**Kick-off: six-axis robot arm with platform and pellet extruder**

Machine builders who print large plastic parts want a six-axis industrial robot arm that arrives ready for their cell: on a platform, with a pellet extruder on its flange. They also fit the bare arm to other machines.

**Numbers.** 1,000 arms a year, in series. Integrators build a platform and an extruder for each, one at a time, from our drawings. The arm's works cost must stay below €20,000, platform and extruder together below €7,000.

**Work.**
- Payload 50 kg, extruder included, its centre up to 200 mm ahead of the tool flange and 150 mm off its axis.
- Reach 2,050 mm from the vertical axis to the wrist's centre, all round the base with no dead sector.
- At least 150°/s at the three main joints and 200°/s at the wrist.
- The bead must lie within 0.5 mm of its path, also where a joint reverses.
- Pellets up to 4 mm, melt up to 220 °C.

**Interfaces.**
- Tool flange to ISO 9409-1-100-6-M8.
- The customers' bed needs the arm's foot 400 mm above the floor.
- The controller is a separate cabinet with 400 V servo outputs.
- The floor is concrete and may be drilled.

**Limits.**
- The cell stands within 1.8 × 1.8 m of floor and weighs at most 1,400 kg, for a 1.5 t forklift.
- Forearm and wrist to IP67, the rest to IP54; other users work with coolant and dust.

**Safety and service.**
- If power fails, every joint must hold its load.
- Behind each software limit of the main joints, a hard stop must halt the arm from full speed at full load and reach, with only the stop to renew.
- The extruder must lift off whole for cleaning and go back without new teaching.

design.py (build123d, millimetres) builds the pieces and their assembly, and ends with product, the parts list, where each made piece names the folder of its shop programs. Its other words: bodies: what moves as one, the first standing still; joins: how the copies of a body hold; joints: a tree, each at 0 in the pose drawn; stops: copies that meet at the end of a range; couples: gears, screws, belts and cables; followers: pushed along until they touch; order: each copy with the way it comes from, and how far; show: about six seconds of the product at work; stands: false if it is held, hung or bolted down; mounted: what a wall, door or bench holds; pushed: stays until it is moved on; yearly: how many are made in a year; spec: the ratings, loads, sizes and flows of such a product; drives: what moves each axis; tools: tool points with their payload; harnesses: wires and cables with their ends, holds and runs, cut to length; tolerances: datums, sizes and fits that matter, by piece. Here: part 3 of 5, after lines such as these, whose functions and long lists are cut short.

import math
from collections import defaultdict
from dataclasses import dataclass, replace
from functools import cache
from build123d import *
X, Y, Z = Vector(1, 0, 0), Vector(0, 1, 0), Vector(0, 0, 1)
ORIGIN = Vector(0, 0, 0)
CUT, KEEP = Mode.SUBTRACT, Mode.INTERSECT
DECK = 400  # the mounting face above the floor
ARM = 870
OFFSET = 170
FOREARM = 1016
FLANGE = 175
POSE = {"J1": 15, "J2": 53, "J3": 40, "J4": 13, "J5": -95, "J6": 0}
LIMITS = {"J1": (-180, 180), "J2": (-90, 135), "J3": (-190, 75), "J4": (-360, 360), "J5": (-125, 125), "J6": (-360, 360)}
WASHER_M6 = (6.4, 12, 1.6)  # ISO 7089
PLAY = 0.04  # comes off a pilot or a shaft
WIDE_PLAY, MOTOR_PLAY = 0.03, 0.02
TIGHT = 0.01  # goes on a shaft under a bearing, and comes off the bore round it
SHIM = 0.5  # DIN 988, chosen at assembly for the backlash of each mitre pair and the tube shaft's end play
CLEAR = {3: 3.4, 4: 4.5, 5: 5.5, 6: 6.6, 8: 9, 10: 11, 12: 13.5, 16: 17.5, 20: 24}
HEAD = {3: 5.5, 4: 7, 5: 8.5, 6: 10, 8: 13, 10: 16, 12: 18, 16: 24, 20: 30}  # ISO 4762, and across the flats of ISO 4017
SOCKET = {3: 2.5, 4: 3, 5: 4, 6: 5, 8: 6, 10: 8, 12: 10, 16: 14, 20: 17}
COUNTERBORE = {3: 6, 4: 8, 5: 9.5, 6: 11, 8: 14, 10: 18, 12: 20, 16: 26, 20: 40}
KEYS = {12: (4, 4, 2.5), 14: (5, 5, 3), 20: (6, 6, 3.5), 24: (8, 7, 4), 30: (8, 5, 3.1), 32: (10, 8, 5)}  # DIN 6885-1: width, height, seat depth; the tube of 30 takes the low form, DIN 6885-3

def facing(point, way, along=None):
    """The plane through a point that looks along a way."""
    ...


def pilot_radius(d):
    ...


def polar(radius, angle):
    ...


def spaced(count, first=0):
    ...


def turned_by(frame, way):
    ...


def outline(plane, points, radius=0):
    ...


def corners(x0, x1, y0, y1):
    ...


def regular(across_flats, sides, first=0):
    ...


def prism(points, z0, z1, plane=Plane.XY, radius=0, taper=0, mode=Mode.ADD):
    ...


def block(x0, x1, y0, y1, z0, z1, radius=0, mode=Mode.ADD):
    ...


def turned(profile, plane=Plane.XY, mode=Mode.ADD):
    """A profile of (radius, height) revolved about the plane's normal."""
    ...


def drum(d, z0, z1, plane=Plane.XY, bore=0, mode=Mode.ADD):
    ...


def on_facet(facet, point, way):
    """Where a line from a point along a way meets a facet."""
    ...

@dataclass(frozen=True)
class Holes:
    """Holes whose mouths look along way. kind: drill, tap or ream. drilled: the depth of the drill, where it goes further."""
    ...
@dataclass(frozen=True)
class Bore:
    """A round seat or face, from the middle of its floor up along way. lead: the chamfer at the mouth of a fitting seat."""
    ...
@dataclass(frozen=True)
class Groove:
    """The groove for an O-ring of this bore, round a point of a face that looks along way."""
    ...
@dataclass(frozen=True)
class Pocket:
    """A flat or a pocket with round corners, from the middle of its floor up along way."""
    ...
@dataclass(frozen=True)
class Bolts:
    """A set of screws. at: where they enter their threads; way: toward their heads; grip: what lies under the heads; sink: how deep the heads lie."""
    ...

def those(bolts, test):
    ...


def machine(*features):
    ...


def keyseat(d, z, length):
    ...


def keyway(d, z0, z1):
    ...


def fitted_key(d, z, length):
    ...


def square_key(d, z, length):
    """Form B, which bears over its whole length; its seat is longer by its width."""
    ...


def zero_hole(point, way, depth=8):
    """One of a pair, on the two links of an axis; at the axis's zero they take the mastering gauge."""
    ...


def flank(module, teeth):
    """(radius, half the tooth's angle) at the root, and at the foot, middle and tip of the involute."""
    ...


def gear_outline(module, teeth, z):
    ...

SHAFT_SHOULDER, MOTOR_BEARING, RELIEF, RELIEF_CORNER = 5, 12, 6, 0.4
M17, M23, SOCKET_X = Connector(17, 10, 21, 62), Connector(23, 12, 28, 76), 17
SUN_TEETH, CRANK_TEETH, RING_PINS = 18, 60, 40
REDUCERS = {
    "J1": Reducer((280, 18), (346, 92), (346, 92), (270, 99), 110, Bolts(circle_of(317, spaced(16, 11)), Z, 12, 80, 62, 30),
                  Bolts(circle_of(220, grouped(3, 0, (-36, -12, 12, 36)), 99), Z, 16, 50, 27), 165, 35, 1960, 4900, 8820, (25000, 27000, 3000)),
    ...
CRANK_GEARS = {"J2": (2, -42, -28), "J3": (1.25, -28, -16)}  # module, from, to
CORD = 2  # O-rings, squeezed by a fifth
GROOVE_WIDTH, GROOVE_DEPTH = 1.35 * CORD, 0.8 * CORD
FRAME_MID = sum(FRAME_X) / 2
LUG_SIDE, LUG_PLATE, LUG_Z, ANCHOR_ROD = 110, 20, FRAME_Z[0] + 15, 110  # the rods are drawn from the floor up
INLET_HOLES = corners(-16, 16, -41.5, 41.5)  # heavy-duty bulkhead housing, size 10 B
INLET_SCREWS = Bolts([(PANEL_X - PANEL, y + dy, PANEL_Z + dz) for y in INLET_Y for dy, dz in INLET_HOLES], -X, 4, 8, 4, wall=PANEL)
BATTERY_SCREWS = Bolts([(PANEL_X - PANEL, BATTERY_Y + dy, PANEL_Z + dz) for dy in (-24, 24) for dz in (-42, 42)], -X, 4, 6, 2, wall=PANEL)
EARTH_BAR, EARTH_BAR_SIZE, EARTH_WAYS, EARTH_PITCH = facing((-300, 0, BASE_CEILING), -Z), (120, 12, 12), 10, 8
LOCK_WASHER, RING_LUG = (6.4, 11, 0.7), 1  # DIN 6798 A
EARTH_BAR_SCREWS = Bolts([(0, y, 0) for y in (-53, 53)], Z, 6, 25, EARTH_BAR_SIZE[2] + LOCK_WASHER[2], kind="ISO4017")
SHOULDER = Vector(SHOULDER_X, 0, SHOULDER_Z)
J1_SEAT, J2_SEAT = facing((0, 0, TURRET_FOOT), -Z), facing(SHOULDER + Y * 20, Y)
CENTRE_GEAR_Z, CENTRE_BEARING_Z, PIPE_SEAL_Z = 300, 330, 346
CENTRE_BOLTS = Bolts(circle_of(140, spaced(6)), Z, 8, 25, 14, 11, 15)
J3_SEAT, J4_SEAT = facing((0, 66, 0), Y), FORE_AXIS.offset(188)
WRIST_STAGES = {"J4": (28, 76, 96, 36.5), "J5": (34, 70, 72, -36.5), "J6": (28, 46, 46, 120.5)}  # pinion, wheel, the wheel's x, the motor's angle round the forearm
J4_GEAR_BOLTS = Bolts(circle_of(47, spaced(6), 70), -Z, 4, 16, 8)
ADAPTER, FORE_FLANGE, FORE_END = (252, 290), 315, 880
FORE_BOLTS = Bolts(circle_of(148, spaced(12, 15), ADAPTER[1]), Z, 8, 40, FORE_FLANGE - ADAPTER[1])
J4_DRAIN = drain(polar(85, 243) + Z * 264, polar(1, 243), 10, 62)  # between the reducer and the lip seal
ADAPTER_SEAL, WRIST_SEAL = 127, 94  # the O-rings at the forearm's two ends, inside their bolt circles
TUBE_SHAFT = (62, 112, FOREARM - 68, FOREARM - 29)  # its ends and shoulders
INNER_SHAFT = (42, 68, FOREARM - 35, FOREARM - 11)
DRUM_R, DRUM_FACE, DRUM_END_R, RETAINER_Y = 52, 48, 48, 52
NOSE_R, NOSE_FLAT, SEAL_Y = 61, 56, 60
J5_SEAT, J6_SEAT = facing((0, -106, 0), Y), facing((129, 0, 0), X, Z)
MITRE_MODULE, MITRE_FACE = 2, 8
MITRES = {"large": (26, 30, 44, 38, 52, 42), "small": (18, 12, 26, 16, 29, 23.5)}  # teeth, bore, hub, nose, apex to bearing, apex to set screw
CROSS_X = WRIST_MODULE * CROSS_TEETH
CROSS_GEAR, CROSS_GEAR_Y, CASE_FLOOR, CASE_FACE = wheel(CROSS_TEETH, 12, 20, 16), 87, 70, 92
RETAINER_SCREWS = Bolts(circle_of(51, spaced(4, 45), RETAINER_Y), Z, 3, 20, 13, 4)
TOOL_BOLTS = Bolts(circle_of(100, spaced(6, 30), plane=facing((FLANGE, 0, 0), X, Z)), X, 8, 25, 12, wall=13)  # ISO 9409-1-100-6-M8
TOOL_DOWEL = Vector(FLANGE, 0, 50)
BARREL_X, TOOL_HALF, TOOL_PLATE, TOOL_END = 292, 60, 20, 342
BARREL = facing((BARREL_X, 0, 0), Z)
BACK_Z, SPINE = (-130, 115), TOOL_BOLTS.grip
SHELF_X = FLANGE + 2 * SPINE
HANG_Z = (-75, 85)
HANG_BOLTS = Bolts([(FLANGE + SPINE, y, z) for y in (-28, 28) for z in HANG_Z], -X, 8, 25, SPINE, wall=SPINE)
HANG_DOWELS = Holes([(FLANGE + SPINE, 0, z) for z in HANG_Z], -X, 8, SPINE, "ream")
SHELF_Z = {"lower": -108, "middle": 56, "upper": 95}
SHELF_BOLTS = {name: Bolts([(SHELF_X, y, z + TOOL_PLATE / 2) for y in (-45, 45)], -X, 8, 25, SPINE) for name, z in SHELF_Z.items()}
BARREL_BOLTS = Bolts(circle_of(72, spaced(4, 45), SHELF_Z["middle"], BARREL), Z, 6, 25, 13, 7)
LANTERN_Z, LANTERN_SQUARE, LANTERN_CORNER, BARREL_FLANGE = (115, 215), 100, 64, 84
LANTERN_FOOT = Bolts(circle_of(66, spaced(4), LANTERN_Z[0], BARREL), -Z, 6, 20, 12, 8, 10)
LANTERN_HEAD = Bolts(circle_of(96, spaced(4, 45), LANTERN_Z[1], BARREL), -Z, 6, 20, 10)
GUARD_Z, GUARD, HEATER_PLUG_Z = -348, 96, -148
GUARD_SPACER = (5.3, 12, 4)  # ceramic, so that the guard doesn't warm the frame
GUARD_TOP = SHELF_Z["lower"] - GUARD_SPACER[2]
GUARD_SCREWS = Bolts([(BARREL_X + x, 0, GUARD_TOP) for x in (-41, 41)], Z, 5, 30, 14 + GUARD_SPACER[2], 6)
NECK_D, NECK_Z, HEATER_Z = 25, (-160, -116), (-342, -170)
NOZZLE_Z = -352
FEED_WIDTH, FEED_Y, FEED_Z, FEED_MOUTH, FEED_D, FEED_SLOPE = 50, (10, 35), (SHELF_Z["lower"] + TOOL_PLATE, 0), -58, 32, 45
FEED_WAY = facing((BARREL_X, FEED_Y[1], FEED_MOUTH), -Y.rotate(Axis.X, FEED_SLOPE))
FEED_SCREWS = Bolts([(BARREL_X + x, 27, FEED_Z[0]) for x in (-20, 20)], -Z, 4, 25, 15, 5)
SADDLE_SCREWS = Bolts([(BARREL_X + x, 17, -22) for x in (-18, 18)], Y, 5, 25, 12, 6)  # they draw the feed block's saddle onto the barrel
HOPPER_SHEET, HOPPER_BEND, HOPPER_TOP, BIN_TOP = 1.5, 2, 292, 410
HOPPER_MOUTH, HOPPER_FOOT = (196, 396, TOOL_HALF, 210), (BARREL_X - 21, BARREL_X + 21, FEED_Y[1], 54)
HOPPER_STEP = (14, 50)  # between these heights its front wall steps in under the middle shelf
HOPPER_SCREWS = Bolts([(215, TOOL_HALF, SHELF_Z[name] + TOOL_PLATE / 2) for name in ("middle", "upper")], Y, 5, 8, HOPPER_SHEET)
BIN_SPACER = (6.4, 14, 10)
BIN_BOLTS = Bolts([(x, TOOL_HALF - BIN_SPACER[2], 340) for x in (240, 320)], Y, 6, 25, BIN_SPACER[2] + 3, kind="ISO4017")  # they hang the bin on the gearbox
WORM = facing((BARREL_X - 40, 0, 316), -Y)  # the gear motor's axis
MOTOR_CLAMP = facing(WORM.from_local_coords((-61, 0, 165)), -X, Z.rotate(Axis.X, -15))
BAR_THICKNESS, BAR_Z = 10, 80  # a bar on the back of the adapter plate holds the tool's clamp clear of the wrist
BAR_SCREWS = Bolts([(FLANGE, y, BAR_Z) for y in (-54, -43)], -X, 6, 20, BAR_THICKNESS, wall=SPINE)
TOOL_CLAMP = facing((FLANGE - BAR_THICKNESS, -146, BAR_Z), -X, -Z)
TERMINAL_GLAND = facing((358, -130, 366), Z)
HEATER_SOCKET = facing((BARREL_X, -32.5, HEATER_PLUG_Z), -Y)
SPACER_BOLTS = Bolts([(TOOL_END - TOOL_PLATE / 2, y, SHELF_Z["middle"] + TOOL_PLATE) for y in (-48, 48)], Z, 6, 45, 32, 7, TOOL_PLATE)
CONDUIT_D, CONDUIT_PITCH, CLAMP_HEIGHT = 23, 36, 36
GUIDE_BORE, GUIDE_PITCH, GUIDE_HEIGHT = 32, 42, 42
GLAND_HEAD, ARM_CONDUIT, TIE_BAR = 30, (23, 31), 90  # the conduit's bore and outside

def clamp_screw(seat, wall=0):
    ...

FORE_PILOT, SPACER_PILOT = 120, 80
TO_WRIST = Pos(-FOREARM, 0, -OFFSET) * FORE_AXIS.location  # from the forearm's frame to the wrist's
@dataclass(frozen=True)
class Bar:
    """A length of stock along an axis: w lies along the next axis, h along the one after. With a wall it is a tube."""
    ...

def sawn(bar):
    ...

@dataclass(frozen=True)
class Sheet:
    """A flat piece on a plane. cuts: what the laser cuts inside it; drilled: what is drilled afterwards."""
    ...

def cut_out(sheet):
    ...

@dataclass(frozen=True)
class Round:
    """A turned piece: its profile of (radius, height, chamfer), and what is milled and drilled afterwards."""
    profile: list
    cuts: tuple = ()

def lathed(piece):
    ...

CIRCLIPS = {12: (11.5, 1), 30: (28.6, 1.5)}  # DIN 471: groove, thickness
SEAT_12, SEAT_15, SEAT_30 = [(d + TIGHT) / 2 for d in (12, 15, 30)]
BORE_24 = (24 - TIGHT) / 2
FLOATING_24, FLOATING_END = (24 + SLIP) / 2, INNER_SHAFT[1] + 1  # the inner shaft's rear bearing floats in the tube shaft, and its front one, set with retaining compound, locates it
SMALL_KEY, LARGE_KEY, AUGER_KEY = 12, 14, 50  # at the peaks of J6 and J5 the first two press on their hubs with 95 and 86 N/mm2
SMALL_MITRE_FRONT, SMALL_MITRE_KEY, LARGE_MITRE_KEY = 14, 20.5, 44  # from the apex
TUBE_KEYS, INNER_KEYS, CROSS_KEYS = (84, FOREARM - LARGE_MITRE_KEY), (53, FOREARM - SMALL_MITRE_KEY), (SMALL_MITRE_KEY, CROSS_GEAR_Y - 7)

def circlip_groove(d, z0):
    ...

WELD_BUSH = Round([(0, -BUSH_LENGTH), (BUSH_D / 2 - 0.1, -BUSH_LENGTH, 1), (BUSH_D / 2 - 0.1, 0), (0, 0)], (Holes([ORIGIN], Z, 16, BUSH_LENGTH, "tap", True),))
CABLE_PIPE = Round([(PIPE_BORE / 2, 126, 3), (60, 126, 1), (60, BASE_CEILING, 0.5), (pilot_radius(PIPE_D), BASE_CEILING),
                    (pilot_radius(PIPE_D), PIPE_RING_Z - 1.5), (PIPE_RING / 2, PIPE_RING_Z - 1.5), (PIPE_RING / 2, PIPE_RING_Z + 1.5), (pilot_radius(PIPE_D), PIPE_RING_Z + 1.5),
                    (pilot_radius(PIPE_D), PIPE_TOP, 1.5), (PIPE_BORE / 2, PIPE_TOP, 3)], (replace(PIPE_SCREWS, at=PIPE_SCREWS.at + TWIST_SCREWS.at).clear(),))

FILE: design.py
ADAPTER_RING = Round([(REDUCERS["J4"].carrier[0] / 2, ADAPTER[0], 0.5), (85, ADAPTER[0], 1), (85, ADAPTER[1], 1), (FORE_PILOT / 2, ADAPTER[1], 0.5), (FORE_PILOT / 2, ADAPTER[1] - 4.5),
                      (25, ADAPTER[1] - 4.5, 1), (25, ADAPTER[0] + 4, 1), (REDUCERS["J4"].carrier[0] / 2, ADAPTER[0] + 4)],
                     (REDUCERS["J4"].carrier_bolts.moved(Pos(0, 0, J4_SEAT.origin.X)).clear(), FORE_BOLTS.tapped(), J4_DRAIN, Groove((0, 0, ADAPTER[1]), Z, ADAPTER_SEAL)))
# The inner shaft runs at up to 2,960 rpm. A needle bearing in the tube shaft steadies it, so that it would first whirl at 4,700.
TUBE_D, TUBE_BORE, ROD_D, NEEDLES, NEEDLES_DEPTH = 35, 18, 14, (20, 16), 230  # HK 1416 2RS
NEEDLE_SEAT = (Holes([Z * TUBE_SHAFT[3]], Z, NEEDLES[0], NEEDLES_DEPTH, "ream", drilled=NEEDLES_DEPTH), Holes([Z * TUBE_SHAFT[3]], Z, NEEDLES[0] + 0.2, NEEDLES_DEPTH - NEEDLES[1] - 2))
J5_TUBE = Round([(FLOATING_24, TUBE_SHAFT[0], 0.3), (SEAT_30, TUBE_SHAFT[0], 0.5), *circlip_groove(30, WRIST_STAGES["J5"][2] - 1.6), (SEAT_30, TUBE_SHAFT[1]), (TUBE_D / 2, TUBE_SHAFT[1]), (TUBE_D / 2, TUBE_SHAFT[2], 0.5), (SEAT_30, TUBE_SHAFT[2]),
                 (SEAT_30, TUBE_SHAFT[3], 0.5), (BORE_24, TUBE_SHAFT[3], 0.3), (BORE_24, INNER_SHAFT[2]), (TUBE_BORE / 2, INNER_SHAFT[2]), (TUBE_BORE / 2, FLOATING_END), (FLOATING_24, FLOATING_END)],
                (*[keyseat(30, z, LARGE_KEY) for z in TUBE_KEYS], *NEEDLE_SEAT))
J6_ROD = Round([(0, INNER_SHAFT[0]), (SEAT_12, INNER_SHAFT[0], 0.5), *circlip_groove(12, WRIST_STAGES["J6"][2] - 1.1), (SEAT_12, INNER_SHAFT[1]), (ROD_D / 2, INNER_SHAFT[1]), (ROD_D / 2, INNER_SHAFT[2]), (SEAT_12, INNER_SHAFT[2]),
                *circlip_groove(12, FOREARM - SMALL_MITRE_FRONT), (SEAT_12, INNER_SHAFT[3], 0.5), (0, INNER_SHAFT[3])], tuple(keyseat(12, z, SMALL_KEY + KEYS[12][0]) for z in INNER_KEYS))
SPACER_FOOT = FORE_END - 4 + SHIM  # its shim leaves the bearing up to 0.05 of end play, so that the wrist's flange closes on its O-ring
BEARING_SPACER = Round([(27, SPACER_FOOT, 0.5), (SPACER_PILOT / 2 - PLAY / 2, SPACER_FOOT, 0.5), (SPACER_PILOT / 2 - PLAY / 2, FORE_END + 3.5, 0.5), (30.9, FORE_END + 3.5),
                        (30.9, TUBE_SHAFT[2], 0.5), (27, TUBE_SHAFT[2], 0.5)])
CROSS_BEARING, RETAINER_END = (MITRES["small"][4], MITRES["small"][4] + 19), CASE_FLOOR - 1
CROSS_SHAFT = Round([(0, 12), (SEAT_12, 12, 0.5), (SEAT_12, CROSS_BEARING[0]), (SEAT_15, CROSS_BEARING[0], 0.3), (SEAT_15, CROSS_BEARING[1]), (10, CROSS_BEARING[1]), (10, CROSS_GEAR_Y - 16, 1), (SEAT_12, CROSS_GEAR_Y - 16),
                     *circlip_groove(12, CROSS_GEAR_Y), (SEAT_12, CROSS_GEAR_Y + 3.5, 0.5), (0, CROSS_GEAR_Y + 3.5)], tuple(keyseat(12, z, SMALL_KEY + KEYS[12][0]) for z in CROSS_KEYS))
RETAINER = Round([(15, CROSS_BEARING[1], 0.5), (21, CROSS_BEARING[1], 0.5), (21, RETAINER_Y), (30, RETAINER_Y, 0.5), (30, RETAINER_END, 0.7), (17.5, RETAINER_END, 0.5), (17.5, SEAL_Y), (15, SEAL_Y)],
                 (RETAINER_SCREWS.clear(),))
WRIST_CAP = Round([(0, -14), (60, -14, 3), (60, -10), (82.5, -10, 1.5), (82.5, 0, 0.5), (62.5, 0, 0.5), (62.5, -5), (0, -5)], (REDUCERS["J5"].case_bolts.clear(REDUCERS["J5"].flange[1]),))
TO_FLANGE = facing(ORIGIN, X, Z).location
J6_FACE, J6_PILOT = J6_SEAT.origin.X + REDUCERS["J6"].carrier[1], REDUCERS["J6"].carrier[0] / 2
FLANGE_ZERO = zero_hole((-62.5, 0, FLANGE - 6.5), -X, 6)
TOOL_FLANGE = Round([(0, J6_FACE), (J6_PILOT, J6_FACE), (J6_PILOT, J6_FACE - 3, 0.5), (62.5 - PLAY / 2, J6_FACE - 3, 1), (62.5 - PLAY / 2, FLANGE, 1), (31.5, FLANGE, 0.5), (31.5, FLANGE - 6), (0, FLANGE - 6)],  # ISO 9409-1-100-6-M8
                    (REDUCERS["J6"].carrier_bolts.moved(Pos(0, 0, J6_SEAT.origin.X)).clear(), TOOL_BOLTS.moved(TO_FLANGE.inverse()).tapped(), Holes([(TOOL_DOWEL.Z, 0, FLANGE)], Z, 8, 13, "ream"), FLANGE_ZERO))


def make_cable_pipe():
    return lathed(CABLE_PIPE)


def make_forearm_adapter():
    return lathed(ADAPTER_RING)


def make_j5_tube_shaft():
    return lathed(J5_TUBE)


def make_j6_inner_shaft():
    return lathed(J6_ROD)


def make_weld_bush():
    return lathed(WELD_BUSH)


def make_bearing_spacer():
    return lathed(BEARING_SPACER)


def make_cross_shaft():
    return lathed(CROSS_SHAFT)


def make_bearing_retainer():
    return lathed(RETAINER)


def make_wrist_cap():
    return lathed(WRIST_CAP)


def make_tool_flange():
    return lathed(TOOL_FLANGE)


# ================================================================ extruder
def shelf(name, bore, *cuts):
    z = SHELF_Z[name]
    return Bar("X", (0, 0, z + TOOL_PLATE / 2), 2 * TOOL_HALF, TOOL_PLATE, (SHELF_X, TOOL_END),
               cuts=(Bore((BARREL_X, 0, z - 0.5), Z, bore, TOOL_PLATE + 0.5, 0.5), *cuts, SHELF_BOLTS[name].tapped()))


def head_room(bolts):
    """Holes in the next plate, over the heads of screws."""
    return Holes([seat.position + bolts.way * SPINE for seat in bolts.seats()], bolts.way, COUNTERBORE[bolts.m] + 1, SPINE, through=True)


ADAPTER_PLATE = Bar("Z", (FLANGE + SPINE / 2, 0, 0), SPINE, 2 * TOOL_HALF, BACK_Z,
                    cuts=(Bore((FLANGE + 5, 0, 0), -X, 63, 5, 0.5), replace(HANG_DOWELS, at=[TOOL_DOWEL, *[(FLANGE, 0, z) for z in HANG_Z]]), HANG_BOLTS.clear(),
                          *[head_room(bolts) for bolts in SHELF_BOLTS.values()], replace(TOOL_BOLTS.clear(), at=TOOL_BOLTS.at, way=-X), BAR_SCREWS.tapped()))
CLAMP_BAR = Bar("Y", (FLANGE - BAR_THICKNESS / 2, 0, BAR_Z), 20, BAR_THICKNESS, (TOOL_CLAMP.origin.Y - 24, -36), cuts=(BAR_SCREWS.clear(), clamp_screw(TOOL_CLAMP, BAR_THICKNESS).tapped()))
HANG_SLOT = Pocket((SHELF_X + 0.5, 0, HANG_Z[0]), -X, Z, 12, HANG_DOWELS.d + 0.05, (HANG_DOWELS.d + 0.05) / 2, SPINE + 1)  # the lower dowel only keeps the extruder from turning
BACK_PLATE = replace(ADAPTER_PLATE, centre=(SHELF_X - SPINE / 2, 0, 0),
                     cuts=(HANG_SLOT, replace(HANG_DOWELS, at=HANG_DOWELS.at[1:]), HANG_BOLTS.tapped(), *[bolts.clear() for bolts in SHELF_BOLTS.values()], head_room(TOOL_BOLTS)))
SLEEVE_D, SLEEVE_BORE, GEARBOX_PILOT = 50, 40, 60  # the lantern centres barrel, thrust bearing and gearbox on one axis
THRUST_Z = (84, 98)  # thrust ball bearing 51204
LOWER_SHELF = shelf("lower", SLEEVE_D + 1, GUARD_SCREWS.clear(GUARD_SPACER[2]), FEED_SCREWS.clear())
MIDDLE_SHELF = shelf("middle", SLEEVE_D + 1, BARREL_BOLTS.clear(), SPACER_BOLTS.tapped(), replace(HOPPER_SCREWS, at=HOPPER_SCREWS.at[:1]).tapped())
UPPER_SHELF = shelf("upper", SLEEVE_D + 1, SPACER_BOLTS.clear(19), LANTERN_FOOT.clear(), replace(HOPPER_SCREWS, at=HOPPER_SCREWS.at[1:]).tapped())
SHELF_SPACER = Bar("Z", (TOOL_END - TOOL_PLATE / 2, 0, 0), TOOL_PLATE, 2 * TOOL_HALF, (SHELF_Z["middle"] + TOOL_PLATE, SHELF_Z["upper"]), cuts=(replace(SPACER_BOLTS, grip=19, sink=0).clear(),))
FEED_BLOCK = Bar("Z", (BARREL_X, sum(FEED_Y) / 2, 0), FEED_WIDTH, FEED_Y[1] - FEED_Y[0], FEED_Z,
                 cuts=(*[Bore((BARREL_X, 0, sum(FEED_Z) / 2 - way.Z), way, 50, 46) for way in (Z, -Z)], FEED_SCREWS.tapped(),
                       replace(SADDLE_SCREWS.clear(), depth=FEED_Y[1] - FEED_Y[0] - 2), Bore(FEED_WAY.offset(-20).origin, FEED_WAY.z_dir, FEED_D, 56)))
PELLET_BIN = Bar("Z", (sum(HOPPER_MOUTH[:2]) / 2, sum(HOPPER_MOUTH[2:]) / 2, 0), HOPPER_MOUTH[1] - HOPPER_MOUTH[0], HOPPER_MOUTH[3] - HOPPER_MOUTH[2], (HOPPER_TOP, BIN_TOP), 3,
                 (Holes([Vector(point) + Y * BIN_SPACER[2] for point in BIN_BOLTS.at], -Y, CLEAR[6], 3, through=True),))
CENTRING_RING = Round([(24, FLANGE - 6, 0.5), (31.5 - PLAY / 2, FLANGE - 6, 0.5), (31.5 - PLAY / 2, FLANGE + 4.8, 0.5), (24, FLANGE + 4.8, 0.5)])
LANTERN = Round([(11, THRUST_Z[1]), (SLEEVE_BORE / 2, THRUST_Z[1]), (SLEEVE_BORE / 2, SHELF_Z["middle"] + 1, 0.5), (SLEEVE_D / 2, SHELF_Z["middle"] + 1, 0.5), (SLEEVE_D / 2, LANTERN_Z[0]),
                 (41, LANTERN_Z[0], 0.5), (41, LANTERN_Z[0] + 10), (20, LANTERN_Z[0] + 10), (20, LANTERN_Z[1] - 10), (LANTERN_CORNER, LANTERN_Z[1] - 10), (LANTERN_CORNER, LANTERN_Z[1], 0.5),
                 (GEARBOX_PILOT / 2, LANTERN_Z[1], 0.5), (GEARBOX_PILOT / 2, LANTERN_Z[1] - 4), (11, LANTERN_Z[1] - 4)],
                (LANTERN_FOOT.moved(Pos(-BARREL_X, 0, 0)).tapped(), replace(LANTERN_HEAD.clear(), at=LANTERN_HEAD.moved(Pos(-BARREL_X, 0, 0)).at, way=Z),
                 *[Pocket(polar(LANTERN_SQUARE / 2 + 11, angle) + Z * (LANTERN_Z[1] - 11), Z, polar(1, angle + 90), LANTERN_SQUARE + 10, 22, 11, 12) for angle in spaced(4)]))
NOZZLE_THREAD = (16, 14)
NOZZLE = Round([(4, -24), (5.5, -24), (12, -12), (12, 0), (6.5, 0), (6.5, 4), (8, 4), (8, NOZZLE_THREAD[1], 1.5), (4, NOZZLE_THREAD[1])],
               tuple(Pocket((side * 10.5, 0, -7), X * side, Y, 30, 20, 6, 2) for side in (-1, 1)))


def make_adapter_plate():
    return sawn(ADAPTER_PLATE)


def make_clamp_bar():
    return sawn(CLAMP_BAR)


def make_back_plate():
    return sawn(BACK_PLATE)


def make_lower_shelf():
    return sawn(LOWER_SHELF)


def make_middle_shelf():
    return sawn(MIDDLE_SHELF)


def make_upper_shelf():
    return sawn(UPPER_SHELF)


def make_shelf_spacer():
    return sawn(SHELF_SPACER)


def make_feed_block():
    return sawn(FEED_BLOCK)


def make_pellet_bin():
    return sawn(PELLET_BIN)


def make_centring_ring():
    return lathed(CENTRING_RING)


def make_lantern():
    return lathed(LANTERN)


def make_nozzle():
    return lathed(NOZZLE)


GUARD_OUTSIDE = regular(GUARD, 8, 22.5)
GUARD_INSIDE = [(x * side, y * side) for side in (1, -1) for x, y in [(35, 6), (GUARD / 2 - 3, 6), *regular(GUARD - 6, 8, 22.5)[:4], (3 - GUARD / 2, 6), (-35, 6)]]
GUARD_CUTS = (GUARD_SCREWS.tapped(), Bore((BARREL_X, -GUARD / 2 + 5, HEATER_PLUG_Z), -Y, 33, 5))


def make_barrel_guard():
    with BuildPart() as guard:
        prism(GUARD_OUTSIDE, GUARD_Z, GUARD_TOP, BARREL)
        prism(GUARD_INSIDE, GUARD_Z, GUARD_TOP, BARREL, mode=CUT)
        machine(*GUARD_CUTS)
    return guard.part


WELD_GAP = 0.1
HOPPER_Z = (FEED_Z[0] + WELD_GAP, HOPPER_TOP - WELD_GAP)
HOPPER_FRONT = [(FEED_Y[1], HOPPER_Z[0]), (FEED_Y[1], HOPPER_STEP[0]), (TOOL_HALF, HOPPER_STEP[1]), (TOOL_HALF, HOPPER_Z[1])]  # (y, z) of the front wall's outside
HOPPER_WINDOW = Pocket((BARREL_X, FEED_Y[1], FEED_Z[0]), Y, Z, 2 * (FEED_MOUTH + 23 - FEED_Z[0]), FEED_D, FEED_D / 2, HOPPER_SHEET)  # over the chute


def hopper_corner(side, z):
    """A point on the hopper's left (0) or right (1) rear corner."""
    low, high = Vector(HOPPER_FOOT[side], HOPPER_FOOT[3], FEED_Z[0]), Vector(HOPPER_MOUTH[side], HOPPER_MOUTH[3], HOPPER_TOP)
    return on_facet(((0, 0, z), Z), low, high - low)


@dataclass(frozen=True)
class Fold:
    """A rear corner of the hopper. start, way, length: the line on which the bend leaves the back wall; back, side: the ways from the corner into each wall."""
    start: Vector
    way: Vector
    length: float
    back: Vector
    side: Vector
    angle: float
    wall: Plane
    points: list  # the side wall's outline, from the bend's end


def hopper_fold(side):
    foot, top = hopper_corner(side, HOPPER_Z[0] + 1), hopper_corner(side, HOPPER_Z[1] - 1.3)
    way, length = (top - foot).normalized(), (top - foot).length
    back, out = [facing(foot, way, along).x_dir for along in (X * (1 - 2 * side), -Y)]
    angle = 180 - back.get_angle(out)
    setback = (HOPPER_BEND + HOPPER_SHEET) * math.tan(math.radians(angle / 2))
    wall = Plane(foot + out * setback, x_dir=out, z_dir=out.cross(way))
    seam = [(y + HOPPER_SHEET + WELD_GAP, max(z - 0.5, HOPPER_Z[0])) for y, z in HOPPER_FRONT]
    edge = [tuple(wall.to_local_coords(Vector(hopper_corner(side, z).X, y, z)))[:2] for y, z in seam]
    return Fold(foot + back * setback, way, length - 0.3, back, out, angle, wall, [(0, 0), *edge, (0, length - 0.3)])


def make_hopper_back():
    """The back wall with both side walls folded from it."""
    left, right = hopper_fold(0), hopper_fold(1)
    back = facing(left.start, left.back.cross(left.way))
    with BuildPart() as trough:
        ends = [left.start, right.start, right.start + right.way * right.length, left.start + left.way * left.length]
        prism([tuple(back.to_local_coords(end))[:2] for end in ends], 0, HOPPER_SHEET, back)
        for fold in (left, right):
            section = Plane(fold.start, x_dir=back.z_dir, z_dir=back.z_dir.cross(fold.way))
            revolve(outline(section, corners(0, HOPPER_SHEET, 0, fold.length)), Axis(fold.start + back.z_dir * (HOPPER_BEND + HOPPER_SHEET), back.z_dir.cross(fold.back)), fold.angle)
            prism(fold.points, 0, math.copysign(HOPPER_SHEET, fold.wall.z_dir.dot(fold.back)), fold.wall)
    return trough.part


def hopper_front_outline():
    """(x, z) of the front wall, with the ear that is screwed to the shelves."""
    left, right = [[(hopper_corner(side, z).X, z) for _, z in HOPPER_FRONT] for side in (0, 1)]
    low, high, tip = SHELF_Z["middle"] + 2, SHELF_Z["upper"] + TOOL_PLATE, HOPPER_SCREWS.at[0][0] - 10
    left[-1:-1] = [(hopper_corner(0, low).X, low), (tip, low), (tip, high), (hopper_corner(0, high).X, high)]
    return [*right, *reversed(left)]


def make_hopper_front():
    with BuildPart() as front:
        with BuildSketch(Plane.YZ) as section:
            with BuildLine():
                FilletPolyline(*[(y + HOPPER_SHEET / 2, z) for y, z in HOPPER_FRONT], radius=HOPPER_BEND + HOPPER_SHEET / 2)
            trace(line_width=HOPPER_SHEET)
        extrude(section.sketch, HOPPER_MOUTH[1], X)
        prism(hopper_front_outline(), 0, -HOPPER_MOUTH[3], Plane.XZ, mode=KEEP)
        machine(HOPPER_WINDOW, HOPPER_SCREWS.clear())
    return front.part


# ================================================================ bought parts
def make_screw(kind, m, length):
    head = HEAD[m]
    with BuildPart() as screw:
        turned([(0, -length), (m / 2, -length, 0.1 * m), (m / 2, 0), (0, 0)])
        if kind == "ISO4017":
            prism(regular(head, 6), 0, 0.64 * m)
        else:
            turned([(0, 0), (head / 2, 0), (head / 2, m, 0.1 * m), (0, m)])
            prism(regular(SOCKET[m], 6), 0.45 * m, m, mode=CUT)
    return screw.part


SET_SCREW = 6


def make_set_screw(m, length=SET_SCREW):
    with BuildPart() as screw:
        turned([(0, -length), (m / 2, -length, 0.6), (m / 2, 0), (0, 0)])
        prism(regular(m / 2, 6), -length / 3, 0, mode=CUT)
    return screw.part


def make_washer(bore, across, thickness):
    return lathed(Round(corners(bore / 2, across / 2, 0, thickness)))


def make_dowel(d, length):
    return lathed(Round([(0, 0), (d / 2, 0, 0.8), (d / 2, length, 0.8), (0, length)]))


def make_key(d, length, form=fitted_key):
    with BuildPart() as key:
        form(d, 0, length)
    return key.part


def make_circlip(d):
    root, thickness = CIRCLIPS[d]
    with BuildPart() as clip:
        drum(root + 3 + d / 7, 0, thickness, bore=root)
        block(-d, 0, -1, 1, 0, thickness, mode=CUT)
    return clip.part


def make_o_ring(bore):
    with BuildPart() as ring:
        Torus((bore + CORD) / 2, CORD / 2)
    return ring.part


def o_ring_groove(bore, face, into, centre=ORIGIN):
    drum(bore + 2 * GROOVE_WIDTH, face, face + into * GROOVE_DEPTH, facing(centre, Z), bore, CUT)


def make_lip_seal(bore, across, width):
    r, outer = bore / 2, across / 2 + 0.1  # the rubber jacket is made oversize
    return lathed(Round([(r + 1.5, 0), (outer, 0, 0.5), (outer, width), (outer - 2, width), (outer - 2, 2), (r + 3, 2), (r + 3, width - 1), (r, width - 1), (r, width - 3)]))


BEARINGS = {"6820": (100, 125, 13), "6206": (30, 62, 16), "6901": (12, 24, 6), "3302": (15, 42, 19)}  # the 6901 has C3 play: at the wrist both its rings are pressed


def ball_rows(size):
    """The radius that the balls run on, their diameter, and the height of each row."""
    bore, across, width = BEARINGS[size]
    return (bore + across) / 4, (across - bore) / 4, [0.27 * width, 0.73 * width] if size == "3302" else [width / 2]


def bearing_ring(size, seat):
    (pitch, ball, rows), width = ball_rows(size), BEARINGS[size][2]
    land = pitch + math.copysign(0.3 * ball, seat - pitch)
    with BuildPart() as ring:
        turned([(seat, 0, 0.3), (land, 0), (land, width), (seat, width, 0.3)])
        with Locations(*[(0, 0, z) for z in rows]):
            Torus(pitch, ball / 2 + 0.02, mode=CUT)
    return ring.part


def make_inner_ring(size):
    return bearing_ring(size, BEARINGS[size][0] / 2)


def make_outer_ring(size):
    return bearing_ring(size, BEARINGS[size][1] / 2)


def make_ball_ring(size):
    """The balls in their cage."""
    pitch, ball, rows = ball_rows(size)
    with BuildPart() as balls:
        drum(2 * pitch + 0.2 * ball, rows[0] - 0.65 * ball, rows[-1] + 0.65 * ball, bore=2 * pitch - 0.2 * ball)
        with Locations(*[facing(polar(pitch, angle) + Z * z, polar(1, angle), Z) for z in rows for angle in spaced(int(3.5 * pitch / ball), 30)]):
            Sphere(ball / 2)
    return balls.part


def make_needle_bearing():
    """A drawn cup with its needles and two seals."""
    across, width = NEEDLES
    with BuildPart() as cup:
        turned([(ROD_D / 2 + 0.1, 0), (across / 2 + 2 * TIGHT, 0, 0.5), (across / 2 + 2 * TIGHT, width, 0.5), (ROD_D / 2 + 0.1, width)])
        drum(across - 2.2, 3, width - 3, mode=CUT)
        with Locations((0, 0, width / 2)), PolarLocations((ROD_D + PLAY) / 2 + 1, 14):
            Cylinder(1, width - 7)
    return cup.part


def motor_section(motor, z0, z1):
    """The housing's square, its corners taken off to pass the flange screws."""
    half, cut = motor.side / 2 - 1, (motor.pcd - HEAD[motor.m] - 3) / math.sqrt(2)
    prism([tuple(Vector(half, side * (cut - half)).rotate(Axis.Z, angle))[:2] for angle in spaced(4) for side in (-1, 1)], z0, z1)


def rotor_profile(motor, gap=0):
    journal, magnets, back = motor.shaft / 2 + 3 + gap, 0.27 * motor.side + 10 * gap, -motor.lengths[0]
    return [(0, -motor.lengths[1] - 8 - 10 * gap), (8 + gap, -motor.lengths[1] - 8 - 10 * gap), (8 + gap, back - 16 - 4 * gap), (magnets, back - 16 - 4 * gap), (magnets, back - 10 + 4 * gap),  # the brake's disc
            (journal, back - 10 + 4 * gap), (journal, back + 14 - gap), (magnets, back + 14 - gap), (magnets, gap - 22), (journal, gap - 22), (journal, SHAFT_SHOULDER), (0, SHAFT_SHOULDER)]


def make_motor_stator(motor):
    with BuildPart() as stator:
        block(-motor.side / 2, motor.side / 2, -motor.side / 2, motor.side / 2, -motor.flange, 0)
        drum(motor.pcd + HEAD[motor.m] + 5, -motor.flange, 0, mode=KEEP)
        motor_section(motor, -motor.lengths[0], -motor.flange)
        turned([(0, 0), ((motor.pilot - MOTOR_PLAY) / 2, 0), ((motor.pilot - MOTOR_PLAY) / 2, 4, 0.5), (0, 4)])
        o_ring_groove(motor.seal, 0, -1)
        turned(rotor_profile(motor, 0.05), mode=CUT)
        for z in motor.bearings():
            drum(2 * motor.shaft + 8.1, z - 0.05, z + MOTOR_BEARING + 0.05, mode=CUT)
        machine(motor.bolts().moved(Rot(180, 0, 0)).clear())
    return stator.part


def make_motor_bearing(motor):
    return make_washer(motor.shaft + 6.1, 2 * motor.shaft + 8, MOTOR_BEARING)


def shaft_thread(motor):
    return Holes([(0, 0, motor.shaft_end)], Z, motor.centre_m, 3 * motor.centre_m, "tap")


def make_motor_rotor(motor):
    with BuildPart() as rotor:
        turned(rotor_profile(motor))
        turned([(0, 0), (motor.shaft / 2, 0), (motor.shaft / 2, motor.shaft_end, 0.5), (0, motor.shaft_end)])
        fitted_key(motor.shaft, (motor.shaft_end + SHAFT_SHOULDER) / 2, motor.shaft_end - SHAFT_SHOULDER - 7)
        machine(shaft_thread(motor))
    return rotor.part


def make_motor_brake(motor):
    with BuildPart() as brake:
        motor_section(motor, -motor.lengths[1], -motor.lengths[0])
        turned(rotor_profile(motor, 0.05), mode=CUT)
    return brake.part


def make_motor_encoder(motor):
    with BuildPart() as encoder:
        turned([(0, -motor.lengths[2]), (motor.encoder / 2, -motor.lengths[2], 4), (motor.encoder / 2, -motor.lengths[1]), (0, -motor.lengths[1])])
        turned(rotor_profile(motor, 0.05), mode=CUT)
    return encoder.part


def make_angled_socket(size):
    """Part of the motor; it is turned to face its lead."""
    r = size.across / 2 - 1
    with BuildPart() as socket:
        turned([(0, 0), (r, 0), (r, size.shoulder.origin.Z + r + 1, 2), (0, size.shoulder.origin.Z + r + 1)])
        drum(size.thread + 1.5, -size.shoulder.origin.X, 0, size.shoulder)
        drum(size.thread, 0, size.nose, size.shoulder)
    return socket.part


def make_plug(size, tail=0):
    """Coupling ring, body and cable nut; tail: the diameter of a conduit adapter in place of the nut."""
    r, end, ring = size.across / 2, (tail or size.across - 2) / 2, size.nose + 8
    return lathed(Round([(size.thread / 2, 0), (r, 0, 0.5), (r, ring), (r - 1.5, ring), (r - 1.5, size.length - 20), (end, size.length - 20), (end, size.length, 2), (0, size.length),
                         (0, size.nose), (size.thread / 2, size.nose)]))


SOCKET_HEAD, SOCKET_DEPTH = 6, 14


def make_socket_housing(size):
    with BuildPart() as housing:
        turned([(0, -6), (12.5, -6, 0.5), (12.5, 0), (0, 0)])
        prism(regular(30, 6), 0, SOCKET_HEAD)
        drum(size.thread, 0, SOCKET_HEAD + size.nose)
        drum(20, -6, 0, mode=CUT)
    return housing.part


def make_socket_insert():
    return lathed(Round(corners(0, 10, -SOCKET_DEPTH, 0)))


def carrier_profile(unit, gap=0):
    r, low = pilot_radius(unit.carrier[0]) + gap, -unit.pilot[1]
    return [(0, low), (r, low), (r, 4 - gap), (r + 3, 4 - gap), (r + 3, unit.body[1] - 8 + gap), (r, unit.body[1] - 8 + gap), (r, unit.carrier[1], 0.5), (0, unit.carrier[1])]


def case_seals(axis):
    """The bore of the O-ring in each seating face of a case, that face, and the way into the case."""
    unit = REDUCERS[axis]
    return [(unit.pilot[0] + 2, 0, 1)] + [(unit.pilot[0] + 2, unit.flange[1], -1)] * (axis == "J5")


def make_reducer_case(axis):
    unit = REDUCERS[axis]
    with BuildPart() as case:
        turned([(0, -unit.pilot[1]), (pilot_radius(unit.pilot[0]), -unit.pilot[1], 0.5), (pilot_radius(unit.pilot[0]), 0), (unit.flange[0] / 2, 0, 0.5), (unit.flange[0] / 2, unit.flange[1], 0.5), (0, unit.flange[1])])
        if unit.body != unit.flange:
            turned([(0, 0), (pilot_radius(unit.body[0]), 0), (pilot_radius(unit.body[0]), unit.body[1], 1), (0, unit.body[1])])
        turned(carrier_profile(unit, 0.05), mode=CUT)
        for seal in case_seals(axis):
            o_ring_groove(*seal)
        machine(unit.case_bolts.clear())
    return case.part


INPUT_SPAN = {"J1": (-25, 40), "J4": (-22, 56), "J5": (0, 54 + SHIM), "J6": (-10 - SHIM, 33)}
INPUT_BORE = {"J1": 86, "J4": 38, "J5": 0, "J6": 0}
INPUT_BOLTS = {"J1": CENTRE_BOLTS.moved(J1_SEAT.location.inverse() * Pos(0, 0, CENTRE_GEAR_Z)), "J4": J4_GEAR_BOLTS.moved(Pos(0, 0, WRIST_STAGES["J4"][2] - J4_SEAT.origin.X))}


def journal(d, z0, z1, gap=0, plane=Plane.XY, mode=Mode.ADD):
    """A shaft with the collar that its bearings hold."""
    drum(d + 2 * gap, z0, z1, plane, mode=mode)
    drum(d + 6 + 2 * gap, 8 - gap, 20 + gap, plane, mode=mode)


def crank_centres(axis):
    return [polar(CRANK_GEARS[axis][0] * (SUN_TEETH + CRANK_TEETH) / 2, angle) for angle in spaced(3)]


def carrier_seals(axis):
    """The middle and bore of the O-ring round each opening in a carrier's face."""
    return [(ORIGIN, REDUCERS[axis].seal)] + ([(centre, round(16 * CRANK_GEARS[axis][0]) + 4) for centre in crank_centres(axis)] if axis in CRANK_GEARS else [])


def make_reducer_carrier(axis):
    unit = REDUCERS[axis]
    face = unit.carrier[1]
    with BuildPart() as carrier:
        turned(carrier_profile(unit))
        if axis == "J5":
            turned([(0, face), (32 - PLAY / 2, face), (32 - PLAY / 2, face + 4, 0.5), (0, face + 4)])
            drum(56, INPUT_SPAN[axis][1] - 1, face + 4, mode=CUT)
        if axis == "J6":
            drum(48, -30, INPUT_SPAN[axis][0] + 1, mode=CUT)
        if axis in CRANK_GEARS:
            drum(unit.bore, -30, face, mode=CUT)
            for centre in crank_centres(axis):
                journal(16 * CRANK_GEARS[axis][0], -30, face, 0.05, facing(centre, Z), CUT)
        else:
            journal(unit.bore, -30, face, 0.05, mode=CUT)
        for centre, bore in carrier_seals(axis):
            o_ring_groove(bore, face, -1, centre)
        machine(unit.carrier_bolts.clear() if axis == "J5" else unit.carrier_bolts.tapped())
    return carrier.part


def make_reducer_input(axis):
    unit, (z0, z1) = REDUCERS[axis], INPUT_SPAN[axis]
    with BuildPart() as shaft:
        journal(unit.bore - PLAY, z0, z1)
        if axis == "J1":
            drum(160, z0 - 15, z0)
            drum(100 - PLAY, z0 - 18, z0)
        if axis == "J5":
            turned([(0, z1), (15, z1), (15, z1 + 23, 0.5), (0, z1 + 23)])
            fitted_key(30, -J5_SEAT.origin.Y - LARGE_MITRE_KEY, LARGE_KEY)
        if axis == "J6":
            turned([(0, z0 - 16), (6, z0 - 16, 0.5), (6, z0), (0, z0)])
            square_key(12, CROSS_X + SMALL_MITRE_KEY - J6_SEAT.origin.X, SMALL_KEY)
        if INPUT_BORE[axis]:
            drum(INPUT_BORE[axis], -50, z1, mode=CUT)
            machine(INPUT_BOLTS[axis].tapped())
    return shaft.part


def make_crank_gear(axis):
    module, z0, z1 = CRANK_GEARS[axis]
    with BuildPart() as crank:
        extrude(gear_outline(module, CRANK_TEETH, z0), z1 - z0, Z)
        drum(36 * module, z0, z0 + module, bore=16 * module, mode=CUT)
        journal(16 * module, z1, REDUCERS[axis].carrier[1] - 12)
    return crank.part


def mitre_set_screw(size):
    _, bore, hub, _, _, z = MITRES[size]
    return Holes([(0, hub / 2, z)], Y, 4, (hub - bore) / 2 + 1, "tap", True)


def make_mitre_gear(size):
    """The cone's apex is the origin, and the hub lies up z."""
    teeth, bore, hub, nose, back, _ = MITRES[size]
    cone = MITRE_MODULE * teeth / math.sqrt(2)
    toe = 1 - MITRE_FACE / cone
    on_back_cone = lambda r, scale=1: (r / math.sqrt(2) * scale, (2 * cone - r) / math.sqrt(2) * scale)
    profile = flank(MITRE_MODULE, teeth * math.sqrt(2))
    root, tip = profile[0][0], profile[-1][0]
    side = [*profile, (tip + 0.5, profile[-1][1] - 0.4)]
    gap = lambda scale: Wire.make_polygon([polar(on_back_cone(r, scale)[0], 180 / teeth + way * (180 / teeth - half * math.sqrt(2))) + Z * on_back_cone(r, scale)[1]
                                           for way in (-1, 1) for r, half in side[::way]])
    heel, front = on_back_cone(root - 1), on_back_cone(root - 1, toe)
    with BuildPart() as gear:
        turned([(bore / 2, front[1]), front, on_back_cone(tip, toe), on_back_cone(tip), heel, (hub / 2, heel[1]), (hub / 2, back - 2), (nose / 2, back - 2), (nose / 2, back - SHIM), (bore / 2, back - SHIM, 0.3)])
        add([Solid.make_loft([gap(toe - 0.05), gap(1.05)], True).rotate(Axis.Z, angle) for angle in spaced(teeth)], mode=CUT)
        keyway(bore, 0, back)
        machine(mitre_set_screw(size))
    return gear.part


def make_levelling_foot():
    with BuildPart() as foot:
        turned([(0, 0), (40, 0), (40, 8), (16, 20), (8, 20), (8, 86, 1), (0, 86)])
        prism(regular(24, 6), 20, 30)
    return foot.part


def make_lock_nut():
    with BuildPart() as nut:
        prism(regular(24, 6), 0, 14.8)
        drum(16, 0, 15, mode=CUT)
    return nut.part

def make_eye_bolt():
    with BuildPart() as eye:
        turned([(0, -20.5), (6, -20.5, 1), (6, 0), (15, 0), (15, 5), (8, 10), (0, 10)])
        with Locations(Plane.YZ.shift_origin((0, 0, 27))):
            Torus(21, 6)
    return eye.part


def make_floor_anchor():
    return lathed(Round([(0, 0), (8, 0), (8, ANCHOR_ROD, 1), (0, ANCHOR_ROD)]))


def make_grease_nipple():
    with BuildPart() as nipple:
        turned([(0, -5), (3, -5, 0.4), (3, 0), (3, 4), (2.2, 5), (3.2, 7), (2, 10), (0, 10)])
        prism(regular(7, 6), 0, 3)
    return nipple.part


def make_gland():
    with BuildPart() as gland:
        turned([(0, -6), (18, -6, 0.5), (18, 0), (20, 0), (20, GLAND_HEAD, 3), (0, GLAND_HEAD)])
        prism(regular(44, 6), 0, 5)
        turned([(0, -6), (ARM_CONDUIT[1] / 2, -6), (ARM_CONDUIT[1] / 2, GLAND_HEAD - 6), (ARM_CONDUIT[1] / 2 + 1.5, GLAND_HEAD), (0, GLAND_HEAD)], mode=CUT)
    return gland.part


def make_tie_bar():
    with BuildPart() as bar:
        turned([(0, -7), (3, -7, 0.5), (3, 0), (0, 0)])
        prism(regular(10, 6), 0, TIE_BAR)
    return bar.part


def make_earth_bar():
    """With a hole and a clamping screw for each wire."""
    length, width, height = EARTH_BAR_SIZE
    with BuildPart() as bar:
        block(-width / 2, width / 2, -length / 2, length / 2, 0, height)
        for y in [EARTH_PITCH * (k - (EARTH_WAYS - 1) / 2) for k in range(EARTH_WAYS)]:
            drum(6.5, height, height + 3, facing((0, y, 0), Z))
            drum(5, -width / 2, width / 2, facing((0, y, height / 2), X), mode=CUT)
        machine(EARTH_BAR_SCREWS.clear())
    return bar.part


def make_conduit_clamp():
    with BuildPart() as clamp:
        prism(corners(-34, 34, 0, CLAMP_HEIGHT), -10, 10, Plane.YZ, 7)
        for side in (-1, 1):
            drum(CONDUIT_D, -10, 10, facing((0, side * CONDUIT_PITCH / 2, CLAMP_HEIGHT / 2), X), mode=CUT)
        machine(clamp_screw(Plane.XY).clear())
    return clamp.part


def make_twin_guide():
    r = GUIDE_BORE / 2
    with BuildPart() as guide:
        prism(corners(-44, 44, -GUIDE_HEIGHT / 2, GUIDE_HEIGHT / 2), -15, 15, Plane.YZ, 10)
        for side in (-1, 1):
            turned([(0, -15), (r + 2, -15), (r, -6), (r, 6), (r + 2, 15), (0, 15)], facing((0, side * GUIDE_PITCH / 2, 0), X), CUT)
        drum(CLEAR[6], -GUIDE_HEIGHT, GUIDE_HEIGHT, mode=CUT)
    return guide.part


def make_inlet_housing():
    with BuildPart() as housing:
        block(-21.5, 21.5, -46.5, 46.5, 0, INLET_SCREWS.grip, 4)
        block(-20, 20, -36, 36, 0, 26, 4)
        block(-17, 17, -32, 32, 0, 26, 2, CUT)
        machine(replace(INLET_SCREWS, at=[(x, y, 0) for x, y in INLET_HOLES], way=Z).clear())
    return housing.part


INSERT_DEPTH = 20


def make_inlet_insert():
    with BuildPart() as insert:
        block(-17, 17, -32, 32, -INSERT_DEPTH, 18, 2)
    return insert.part


CELL, BOX_DEPTH, BOARD, BOARD_HOLES = (33, 61), 70, 56, corners(-23, 23, -23, 23)
CELL_PLACES = corners(-17, 17, -17, 17)
BOX_SCREWS = replace(BATTERY_SCREWS, at=[(x, y, 0) for x in (-24, 24) for y in (-42, 42)], way=Z)
BOARD_SCREWS = Bolts([(x, y, -BOX_DEPTH) for x, y in BOARD_HOLES], -Z, 3, 8, 1.6)
LID_SCREW = Bolts([(0, 0, 2.5)], Z, 4, 12, 3)


def make_battery_box():
    with BuildPart() as box:
        block(-40, 40, -48, 48, 0, BOX_SCREWS.grip, 5)
        block(-35.5, 35.5, -35.5, 35.5, 4 - BOX_DEPTH, 2.5, 10)
        for point in BOARD_HOLES:
            drum(7, -BOX_DEPTH, 4 - BOX_DEPTH, facing(point, Z))
        for point in CELL_PLACES:
            drum(CELL[0] + 0.6, 2.5 - CELL[1], 2.5, facing(point, Z), mode=CUT)
        machine(BOX_SCREWS.clear(), BOARD_SCREWS.tapped(), LID_SCREW.tapped())
    return box.part


def make_battery_lid():
    return cut_out(Sheet(Plane.XY.offset(2.5), corners(-36, 36, -36, 36), LID_SCREW.grip, 10, (LID_SCREW.clear(),)))


def make_cell():
    return lathed(Round([(0, 0), (CELL[0] / 2, 0, 1), (CELL[0] / 2, CELL[1] - 1.5, 1), (4.5, CELL[1] - 1.5), (4.5, CELL[1]), (0, CELL[1])]))


def make_battery_board():
    with BuildPart() as board:
        block(-BOARD / 2, BOARD / 2, -BOARD / 2, BOARD / 2, 0, BOARD_SCREWS.grip)
        with Locations(*BOARD_HOLES):
            Hole(1.6)
    return board.part


BARREL_THREADS = [*[bolts.moved(Pos(-BARREL_X, 0, 0)).tapped() for bolts in (BARREL_BOLTS, SADDLE_SCREWS)], Holes([(0, 0, NOZZLE_Z)], -Z, NOZZLE_THREAD[0], NOZZLE_THREAD[1] + 3, "tap", True)]


def make_barrel():
    top, spigot = SHELF_Z["middle"], pilot_radius(SLEEVE_BORE)
    with BuildPart() as barrel:
        turned([(0, NOZZLE_Z), (20, NOZZLE_Z, 1), (20, NECK_Z[0], 1), (NECK_D / 2, NECK_Z[0], 1.5), (NECK_D / 2, NECK_Z[1], 1.5), (25, NECK_Z[1], 1), (25, top),
                (spigot, top), (spigot, top + 18, 1), (10.1, top + 18), (10.1, NOZZLE_Z + 22), (0, NOZZLE_Z + 12)])
        with BuildSketch(Plane.XY.offset(top)):
            RectangleRounded(BARREL_FLANGE, BARREL_FLANGE, 4)
            Circle(spigot, mode=CUT)
        extrude(amount=-24)
        to_axis = FEED_Y[1] / math.cos(math.radians(FEED_SLOPE))
        for along, width in ((to_axis - 70, FEED_D), (to_axis - 30, FEED_D), (to_axis, 19)):  # the throat narrows sideways to the bore, and keeps the chute's fall
            with BuildSketch(Plane(Pos(-BARREL_X, 0, 0) * FEED_WAY.offset(along).location)):
                Ellipse(width / 2, FEED_D / 2 + 0.5)
        loft(ruled=True, mode=CUT)
        machine(*BARREL_THREADS, replace(SADDLE_SCREWS, sink=0).moved(Pos(-BARREL_X, 0, 0)).clear())
    return barrel.part


# Turns of the metering, compression and feed zones, from the tip. The channel is 4.5 deep in the last and 1.5 in the first: 2.5 to 1
SCREW_LEAD, SCREW_ZONES, SCREW_ROOTS, FLIGHT = 20, (3, 5, 6), (17, 11), 3


def make_extruder_screw():
    tip, (metering, feed), shank = NOZZLE_Z + 28, [d / 2 for d in SCREW_ROOTS], 9.95
    ends = [tip + SCREW_LEAD * sum(SCREW_ZONES[:k + 1]) for k in range(3)]
    with BuildSketch(Plane.XY.rotated((0, 0, 90))) as section:
        Circle(10)
        Polygon(*[tuple(polar(r, side * 180 * FLIGHT / SCREW_LEAD))[:2] for r, side in ((5, -1), (15, -1), (15, 1), (5, 1))], align=None, mode=KEEP)
    with BuildPart() as screw:
        turned([(0, tip - 10), (metering, tip - 1), (metering, ends[0] + 1), (feed, ends[1] + 1), (feed, ends[2] - 1), (shank, ends[2] - 1), (shank, 76.5), (15, 76.5), (15, THRUST_Z[0]), (10 + TIGHT / 2, THRUST_Z[0]),
                (10 + TIGHT / 2, THRUST_Z[1] - 4), (pilot_radius(20), THRUST_Z[1]), (pilot_radius(20), WORM.origin.Z + 40, 1), (0, WORM.origin.Z + 40)])
        flight = Solid.extrude_linear_with_rotation(section.sketch.face(), ORIGIN, Z * SCREW_LEAD, 360)
        add([flight.moved(Pos(0, 0, tip + turn * SCREW_LEAD)) for turn in range(sum(SCREW_ZONES))], clean=False)
        machine(keyseat(20, WORM.origin.Z, AUGER_KEY))
    return screw.part


def make_thrust_bearing_shaft_washer():
    return lathed(Round([(10, 0), (19.8, 0), (19.8, 4), (18, 4), (18, 9.95), (12, 9.95), (12, 4), (10, 4)]))


def make_thrust_bearing_housing_washer():
    return lathed(Round(corners(11, 20, 10, 14)))


def make_band_heater():
    with BuildPart() as heater:
        drum(66, *HEATER_Z, BARREL)
        drum(10, HEATER_Z[1], HEATER_PLUG_Z, facing((BARREL_X, -27, 0), Z))  # the stalk that keeps its socket cool
        drum(28, -13, 0, HEATER_SOCKET)
        drum(M23.thread, 0, M23.nose, HEATER_SOCKET)
        drum(40, NOZZLE_Z, 0, BARREL, mode=CUT)
    return heater.part


def make_worm_gearbox():
    z = WORM.origin.Z
    with BuildPart() as gearbox:
        block(BARREL_X - 76, BARREL_X + 52, -50, 50, z - 38, z + 38, 10)
        for y in (-48, -18, 12, 42):
            block(BARREL_X - 70, BARREL_X + 46, y, y + 6, z - 46, z + 46)
        turned([(0, LANTERN_Z[1] - 3), (pilot_radius(GEARBOX_PILOT), LANTERN_Z[1] - 3, 0.5), (pilot_radius(GEARBOX_PILOT), LANTERN_Z[1]), (36, LANTERN_Z[1]), (36, z + 48, 2), (0, z + 48)], BARREL)
        prism(corners(-45, 45, -45, 45), LANTERN_Z[1], LANTERN_Z[1] + 18, BARREL, 8)
        turned([(0, 45), (30, 45), (30, 68), (45, 75), (45, 85), (0, 85)], WORM)
        journal(35, -120, 60, 0.05, BARREL.offset(z), CUT)
        machine(LANTERN_HEAD.tapped(), BIN_BOLTS.tapped())
    return gearbox.part


def make_worm_wheel_shaft():
    with BuildPart() as shaft:
        journal(35, -46, 48)
        drum(20, -46, 48, mode=CUT)
        keyway(20, -46, 48)
    return shaft.part


def make_extruder_motor():
    """IEC frame 63, with its fins, fan cowl and terminal box."""
    with BuildPart() as motor:
        turned([(0, 85), (45, 85), (45, 98), (50, 102), (50, 205), (61, 205), (61, 275, 9), (0, 275)], WORM)
        prism([tuple(Vector(r, y).rotate(Axis.Z, angle))[:2] for angle in spaced(24) for r, y in ((49, -2), (60, -1), (60, 1), (49, 2))], 104, 205, WORM)
        with BuildSketch(WORM.offset(275)):
            with Locations(*[(9 * i, 9 * j) for i in range(-5, 6) for j in range(-5, 6) if 1.2 < math.hypot(i, j) < 5.1]):
                Rectangle(5.5, 5.5)
            Circle(4)
        extrude(amount=-8, mode=CUT)
        box = TERMINAL_GLAND.origin
        prism(corners(box.Y - 42, box.Y + 42, 2 * WORM.origin.Z - box.Z, box.Z), WORM.origin.X + 62, box.X + 22, Plane.YZ, 8)
        block(WORM.origin.X + 40, WORM.origin.X + 62, box.Y - 28, box.Y + 22, WORM.origin.Z - 24, WORM.origin.Z + 24)
        drum(M17.thread, 0, M17.nose, TERMINAL_GLAND)
        prism(corners(-10, 10, -34, 34), -14, 0, MOTOR_CLAMP)  # a pad for the conduit clamp
        machine(clamp_screw(MOTOR_CLAMP).tapped())
    return motor.part


# ================================================================ where each copy stands, and the order of assembly
# Screws in the arm are class 12.9 and go in with threadlocker; grease and filter plugs, bearing retainers and screws whose holes open into the forearm go in with sealant.
PLATFORM, BASE = Pos(FRAME_MID, 0, 0), Pos(0, 0, DECK)
TURRET = BASE * Rot(0, 0, POSE["J1"])
LOWER_ARM = TURRET * Pos(SHOULDER) * Rot(0, POSE["J2"], 0)
ELBOW = LOWER_ARM * Pos(0, 0, ARM) * Rot(0, POSE["J3"], 0)
WRIST = ELBOW * Pos(FOREARM, 0, OFFSET) * Rot(POSE["J4"], 0, 0)
TILT = WRIST * Rot(0, POSE["J5"], 0)
TOOL = TILT * Rot(POSE["J6"], 0, 0)
FORE, FLIP = WRIST * TO_WRIST, Rot(180, 0, 0)

places, bodies, joins, joints, couples, screw_sizes, earth_studs = defaultdict(list), defaultdict(list), [], [], [], {}, {}


def place(piece, body, *spots):
    names = [f"{piece}-{len(places[piece]) + k + 1}" for k in range(len(spots))]
    places[piece] += spots
    bodies[body] += names
    return names


def put(names, frame=None, way=Z, travel=60, *further):
    if further:
        return {"put": names, "path": [list(turned_by(frame, move)) for move in (way * travel, *further)]}
    return {"put": names, **({} if frame is None else {"from": list(turned_by(frame, way)), "travel": travel})}


def fit(piece, body, frame, way=Z, travel=60, pressed_to=None):
    """Places one copy, which comes in from a way of its own frame."""
    names = place(piece, body, frame)
    if pressed_to:
        joins.append([names[0], pressed_to, "press"])
    return put(names, frame, way, travel)


def first(piece, body, frame):
    return put(place(piece, body, frame))


def latest(piece):
    return f"{piece}-{len(places[piece])}"


def screw_down(bolts, body, frame, *further):
    name = f"{'Bolt' if bolts.kind == 'ISO4017' else 'Screw'} M{bolts.m}x{bolts.length}"
    screw_sizes[name] = (bolts.kind, bolts.m, bolts.length)
    return put(place(name, body, *[frame * seat for seat in bolts.seats()]), frame, bolts.way, bolts.length + bolts.sink + 5, *further)


def screw_on_washers(bolts, body, frame, washer="Washer M6", size=WASHER_M6):
    washers = place(washer, body, *[frame * seat * Pos(0, 0, -size[2]) for seat in bolts.seats()])
    return [put(washers, frame, bolts.way, 20), screw_down(bolts, body, frame)]


def earth_bolts(name, bolts, frame=BASE):
    steps = screw_on_washers(bolts, "base", frame, "Lock washer M6", LOCK_WASHER)
    earth_studs[name] = steps[-1]["put"][0]
    return steps


def screw_in_from(ways, bolts, body, frame):
    """Screws that are brought in from the side, each from the nearest of the ways."""
    return [screw_down(those(bolts, lambda point: way is max(ways, key=point.dot)), body, frame, way) for way in ways]


def built_aside(name, steps, frame, way, travel):
    return [{"group": name, "steps": steps}, put(["@" + name], frame, way, travel)]


def hinge(name, on, moves, frame, way=Z):
    joints.append({"name": name, "type": "hinge", "on": on, "moves": moves, "at": list(frame.position), "axis": list(turned_by(frame, way)),
                   **({"range": [limit - POSE[name] for limit in LIMITS[name]]} if name in LIMITS else {})})


def couple(follows, drive, ratio, between, **more):
    couples.append({"follows": follows, "drive": drive, "ratio": ratio, "between": between, **more})


def turns_with(shaft, axis, ratio, between, balls, drive=None):
    """A train that passes an axis turns with that axis too: the shaft's angle is the sum of two hinges in line, from its housing to its
    bearing's balls and from these to the shaft. Only the sum counts."""
    own, share = next(joint for joint in joints if joint["name"] == shaft), f"{shaft} with {axis}"
    joints.insert(joints.index(own), {**own, "name": share, "moves": share})
    next(members for members in bodies.values() if balls in members).remove(balls)
    own["on"], bodies[share] = share, [balls]
    couple(share, drive or axis, ratio, between)


def bearing(size, frame, shaft, housing, way, travel):
    """shaft and housing: the body of each ring, and the copy that it is pressed to, unless it slides in."""
    names = place(f"Bearing {size} inner ring", shaft[0], frame) + place(f"Bearing {size} outer ring", housing[0], frame)
    joins.extend([name, seat[1], "press"] for name, seat in zip(names, (shaft, housing)) if seat[1])
    return put(names + place(f"Bearing {size} ball ring", (housing if housing[1] else shaft)[0], frame), frame, way, travel)


def o_ring(bore, face, into, body, frame, travel=100):
    return fit(f"O-ring {bore}x{CORD}", body, frame * Pos(0, 0, face + into * 0.4 * CORD), -Z * into, travel)


def meshed(frame, teeth, mate, mate_teeth):
    """The frame of a spur gear, turned until its teeth lie in its mate's gaps."""
    toward = lambda a, b: math.degrees(math.atan2(*tuple((a.inverse() * b).position)[1::-1]))
    return frame * Rot(0, 0, toward(frame, mate) + 180 / teeth + turned_by(frame, Z).dot(turned_by(mate, Z)) * toward(mate, frame) * mate_teeth / teeth)


def mitred(frame, size, mate):
    """The same for a mitre gear about the apex that it shares with its mate."""
    toward = lambda a, b: math.degrees(math.atan2(*tuple(turned_by(a.inverse() * b, Z))[1::-1]))
    return frame * Rot(0, 0, toward(frame, mate) + toward(mate, frame) + 180 / MITRES[size][0])


def shim(size, body, frame):
    return fit(f"Shim {MITRES[size][1]}", body, frame * Pos(0, 0, MITRES[size][4] - SHIM), -Z, 45)


def mitre_gear(size, body, frame):
    bore, z = MITRES[size][1], MITRES[size][5]
    return [fit(f"{size.title()} mitre gear", body, frame, -Z, 40), fit("Set screw M4x6", body, frame * facing((0, bore / 2 + SET_SCREW, z), Y).location, Z, 10)]
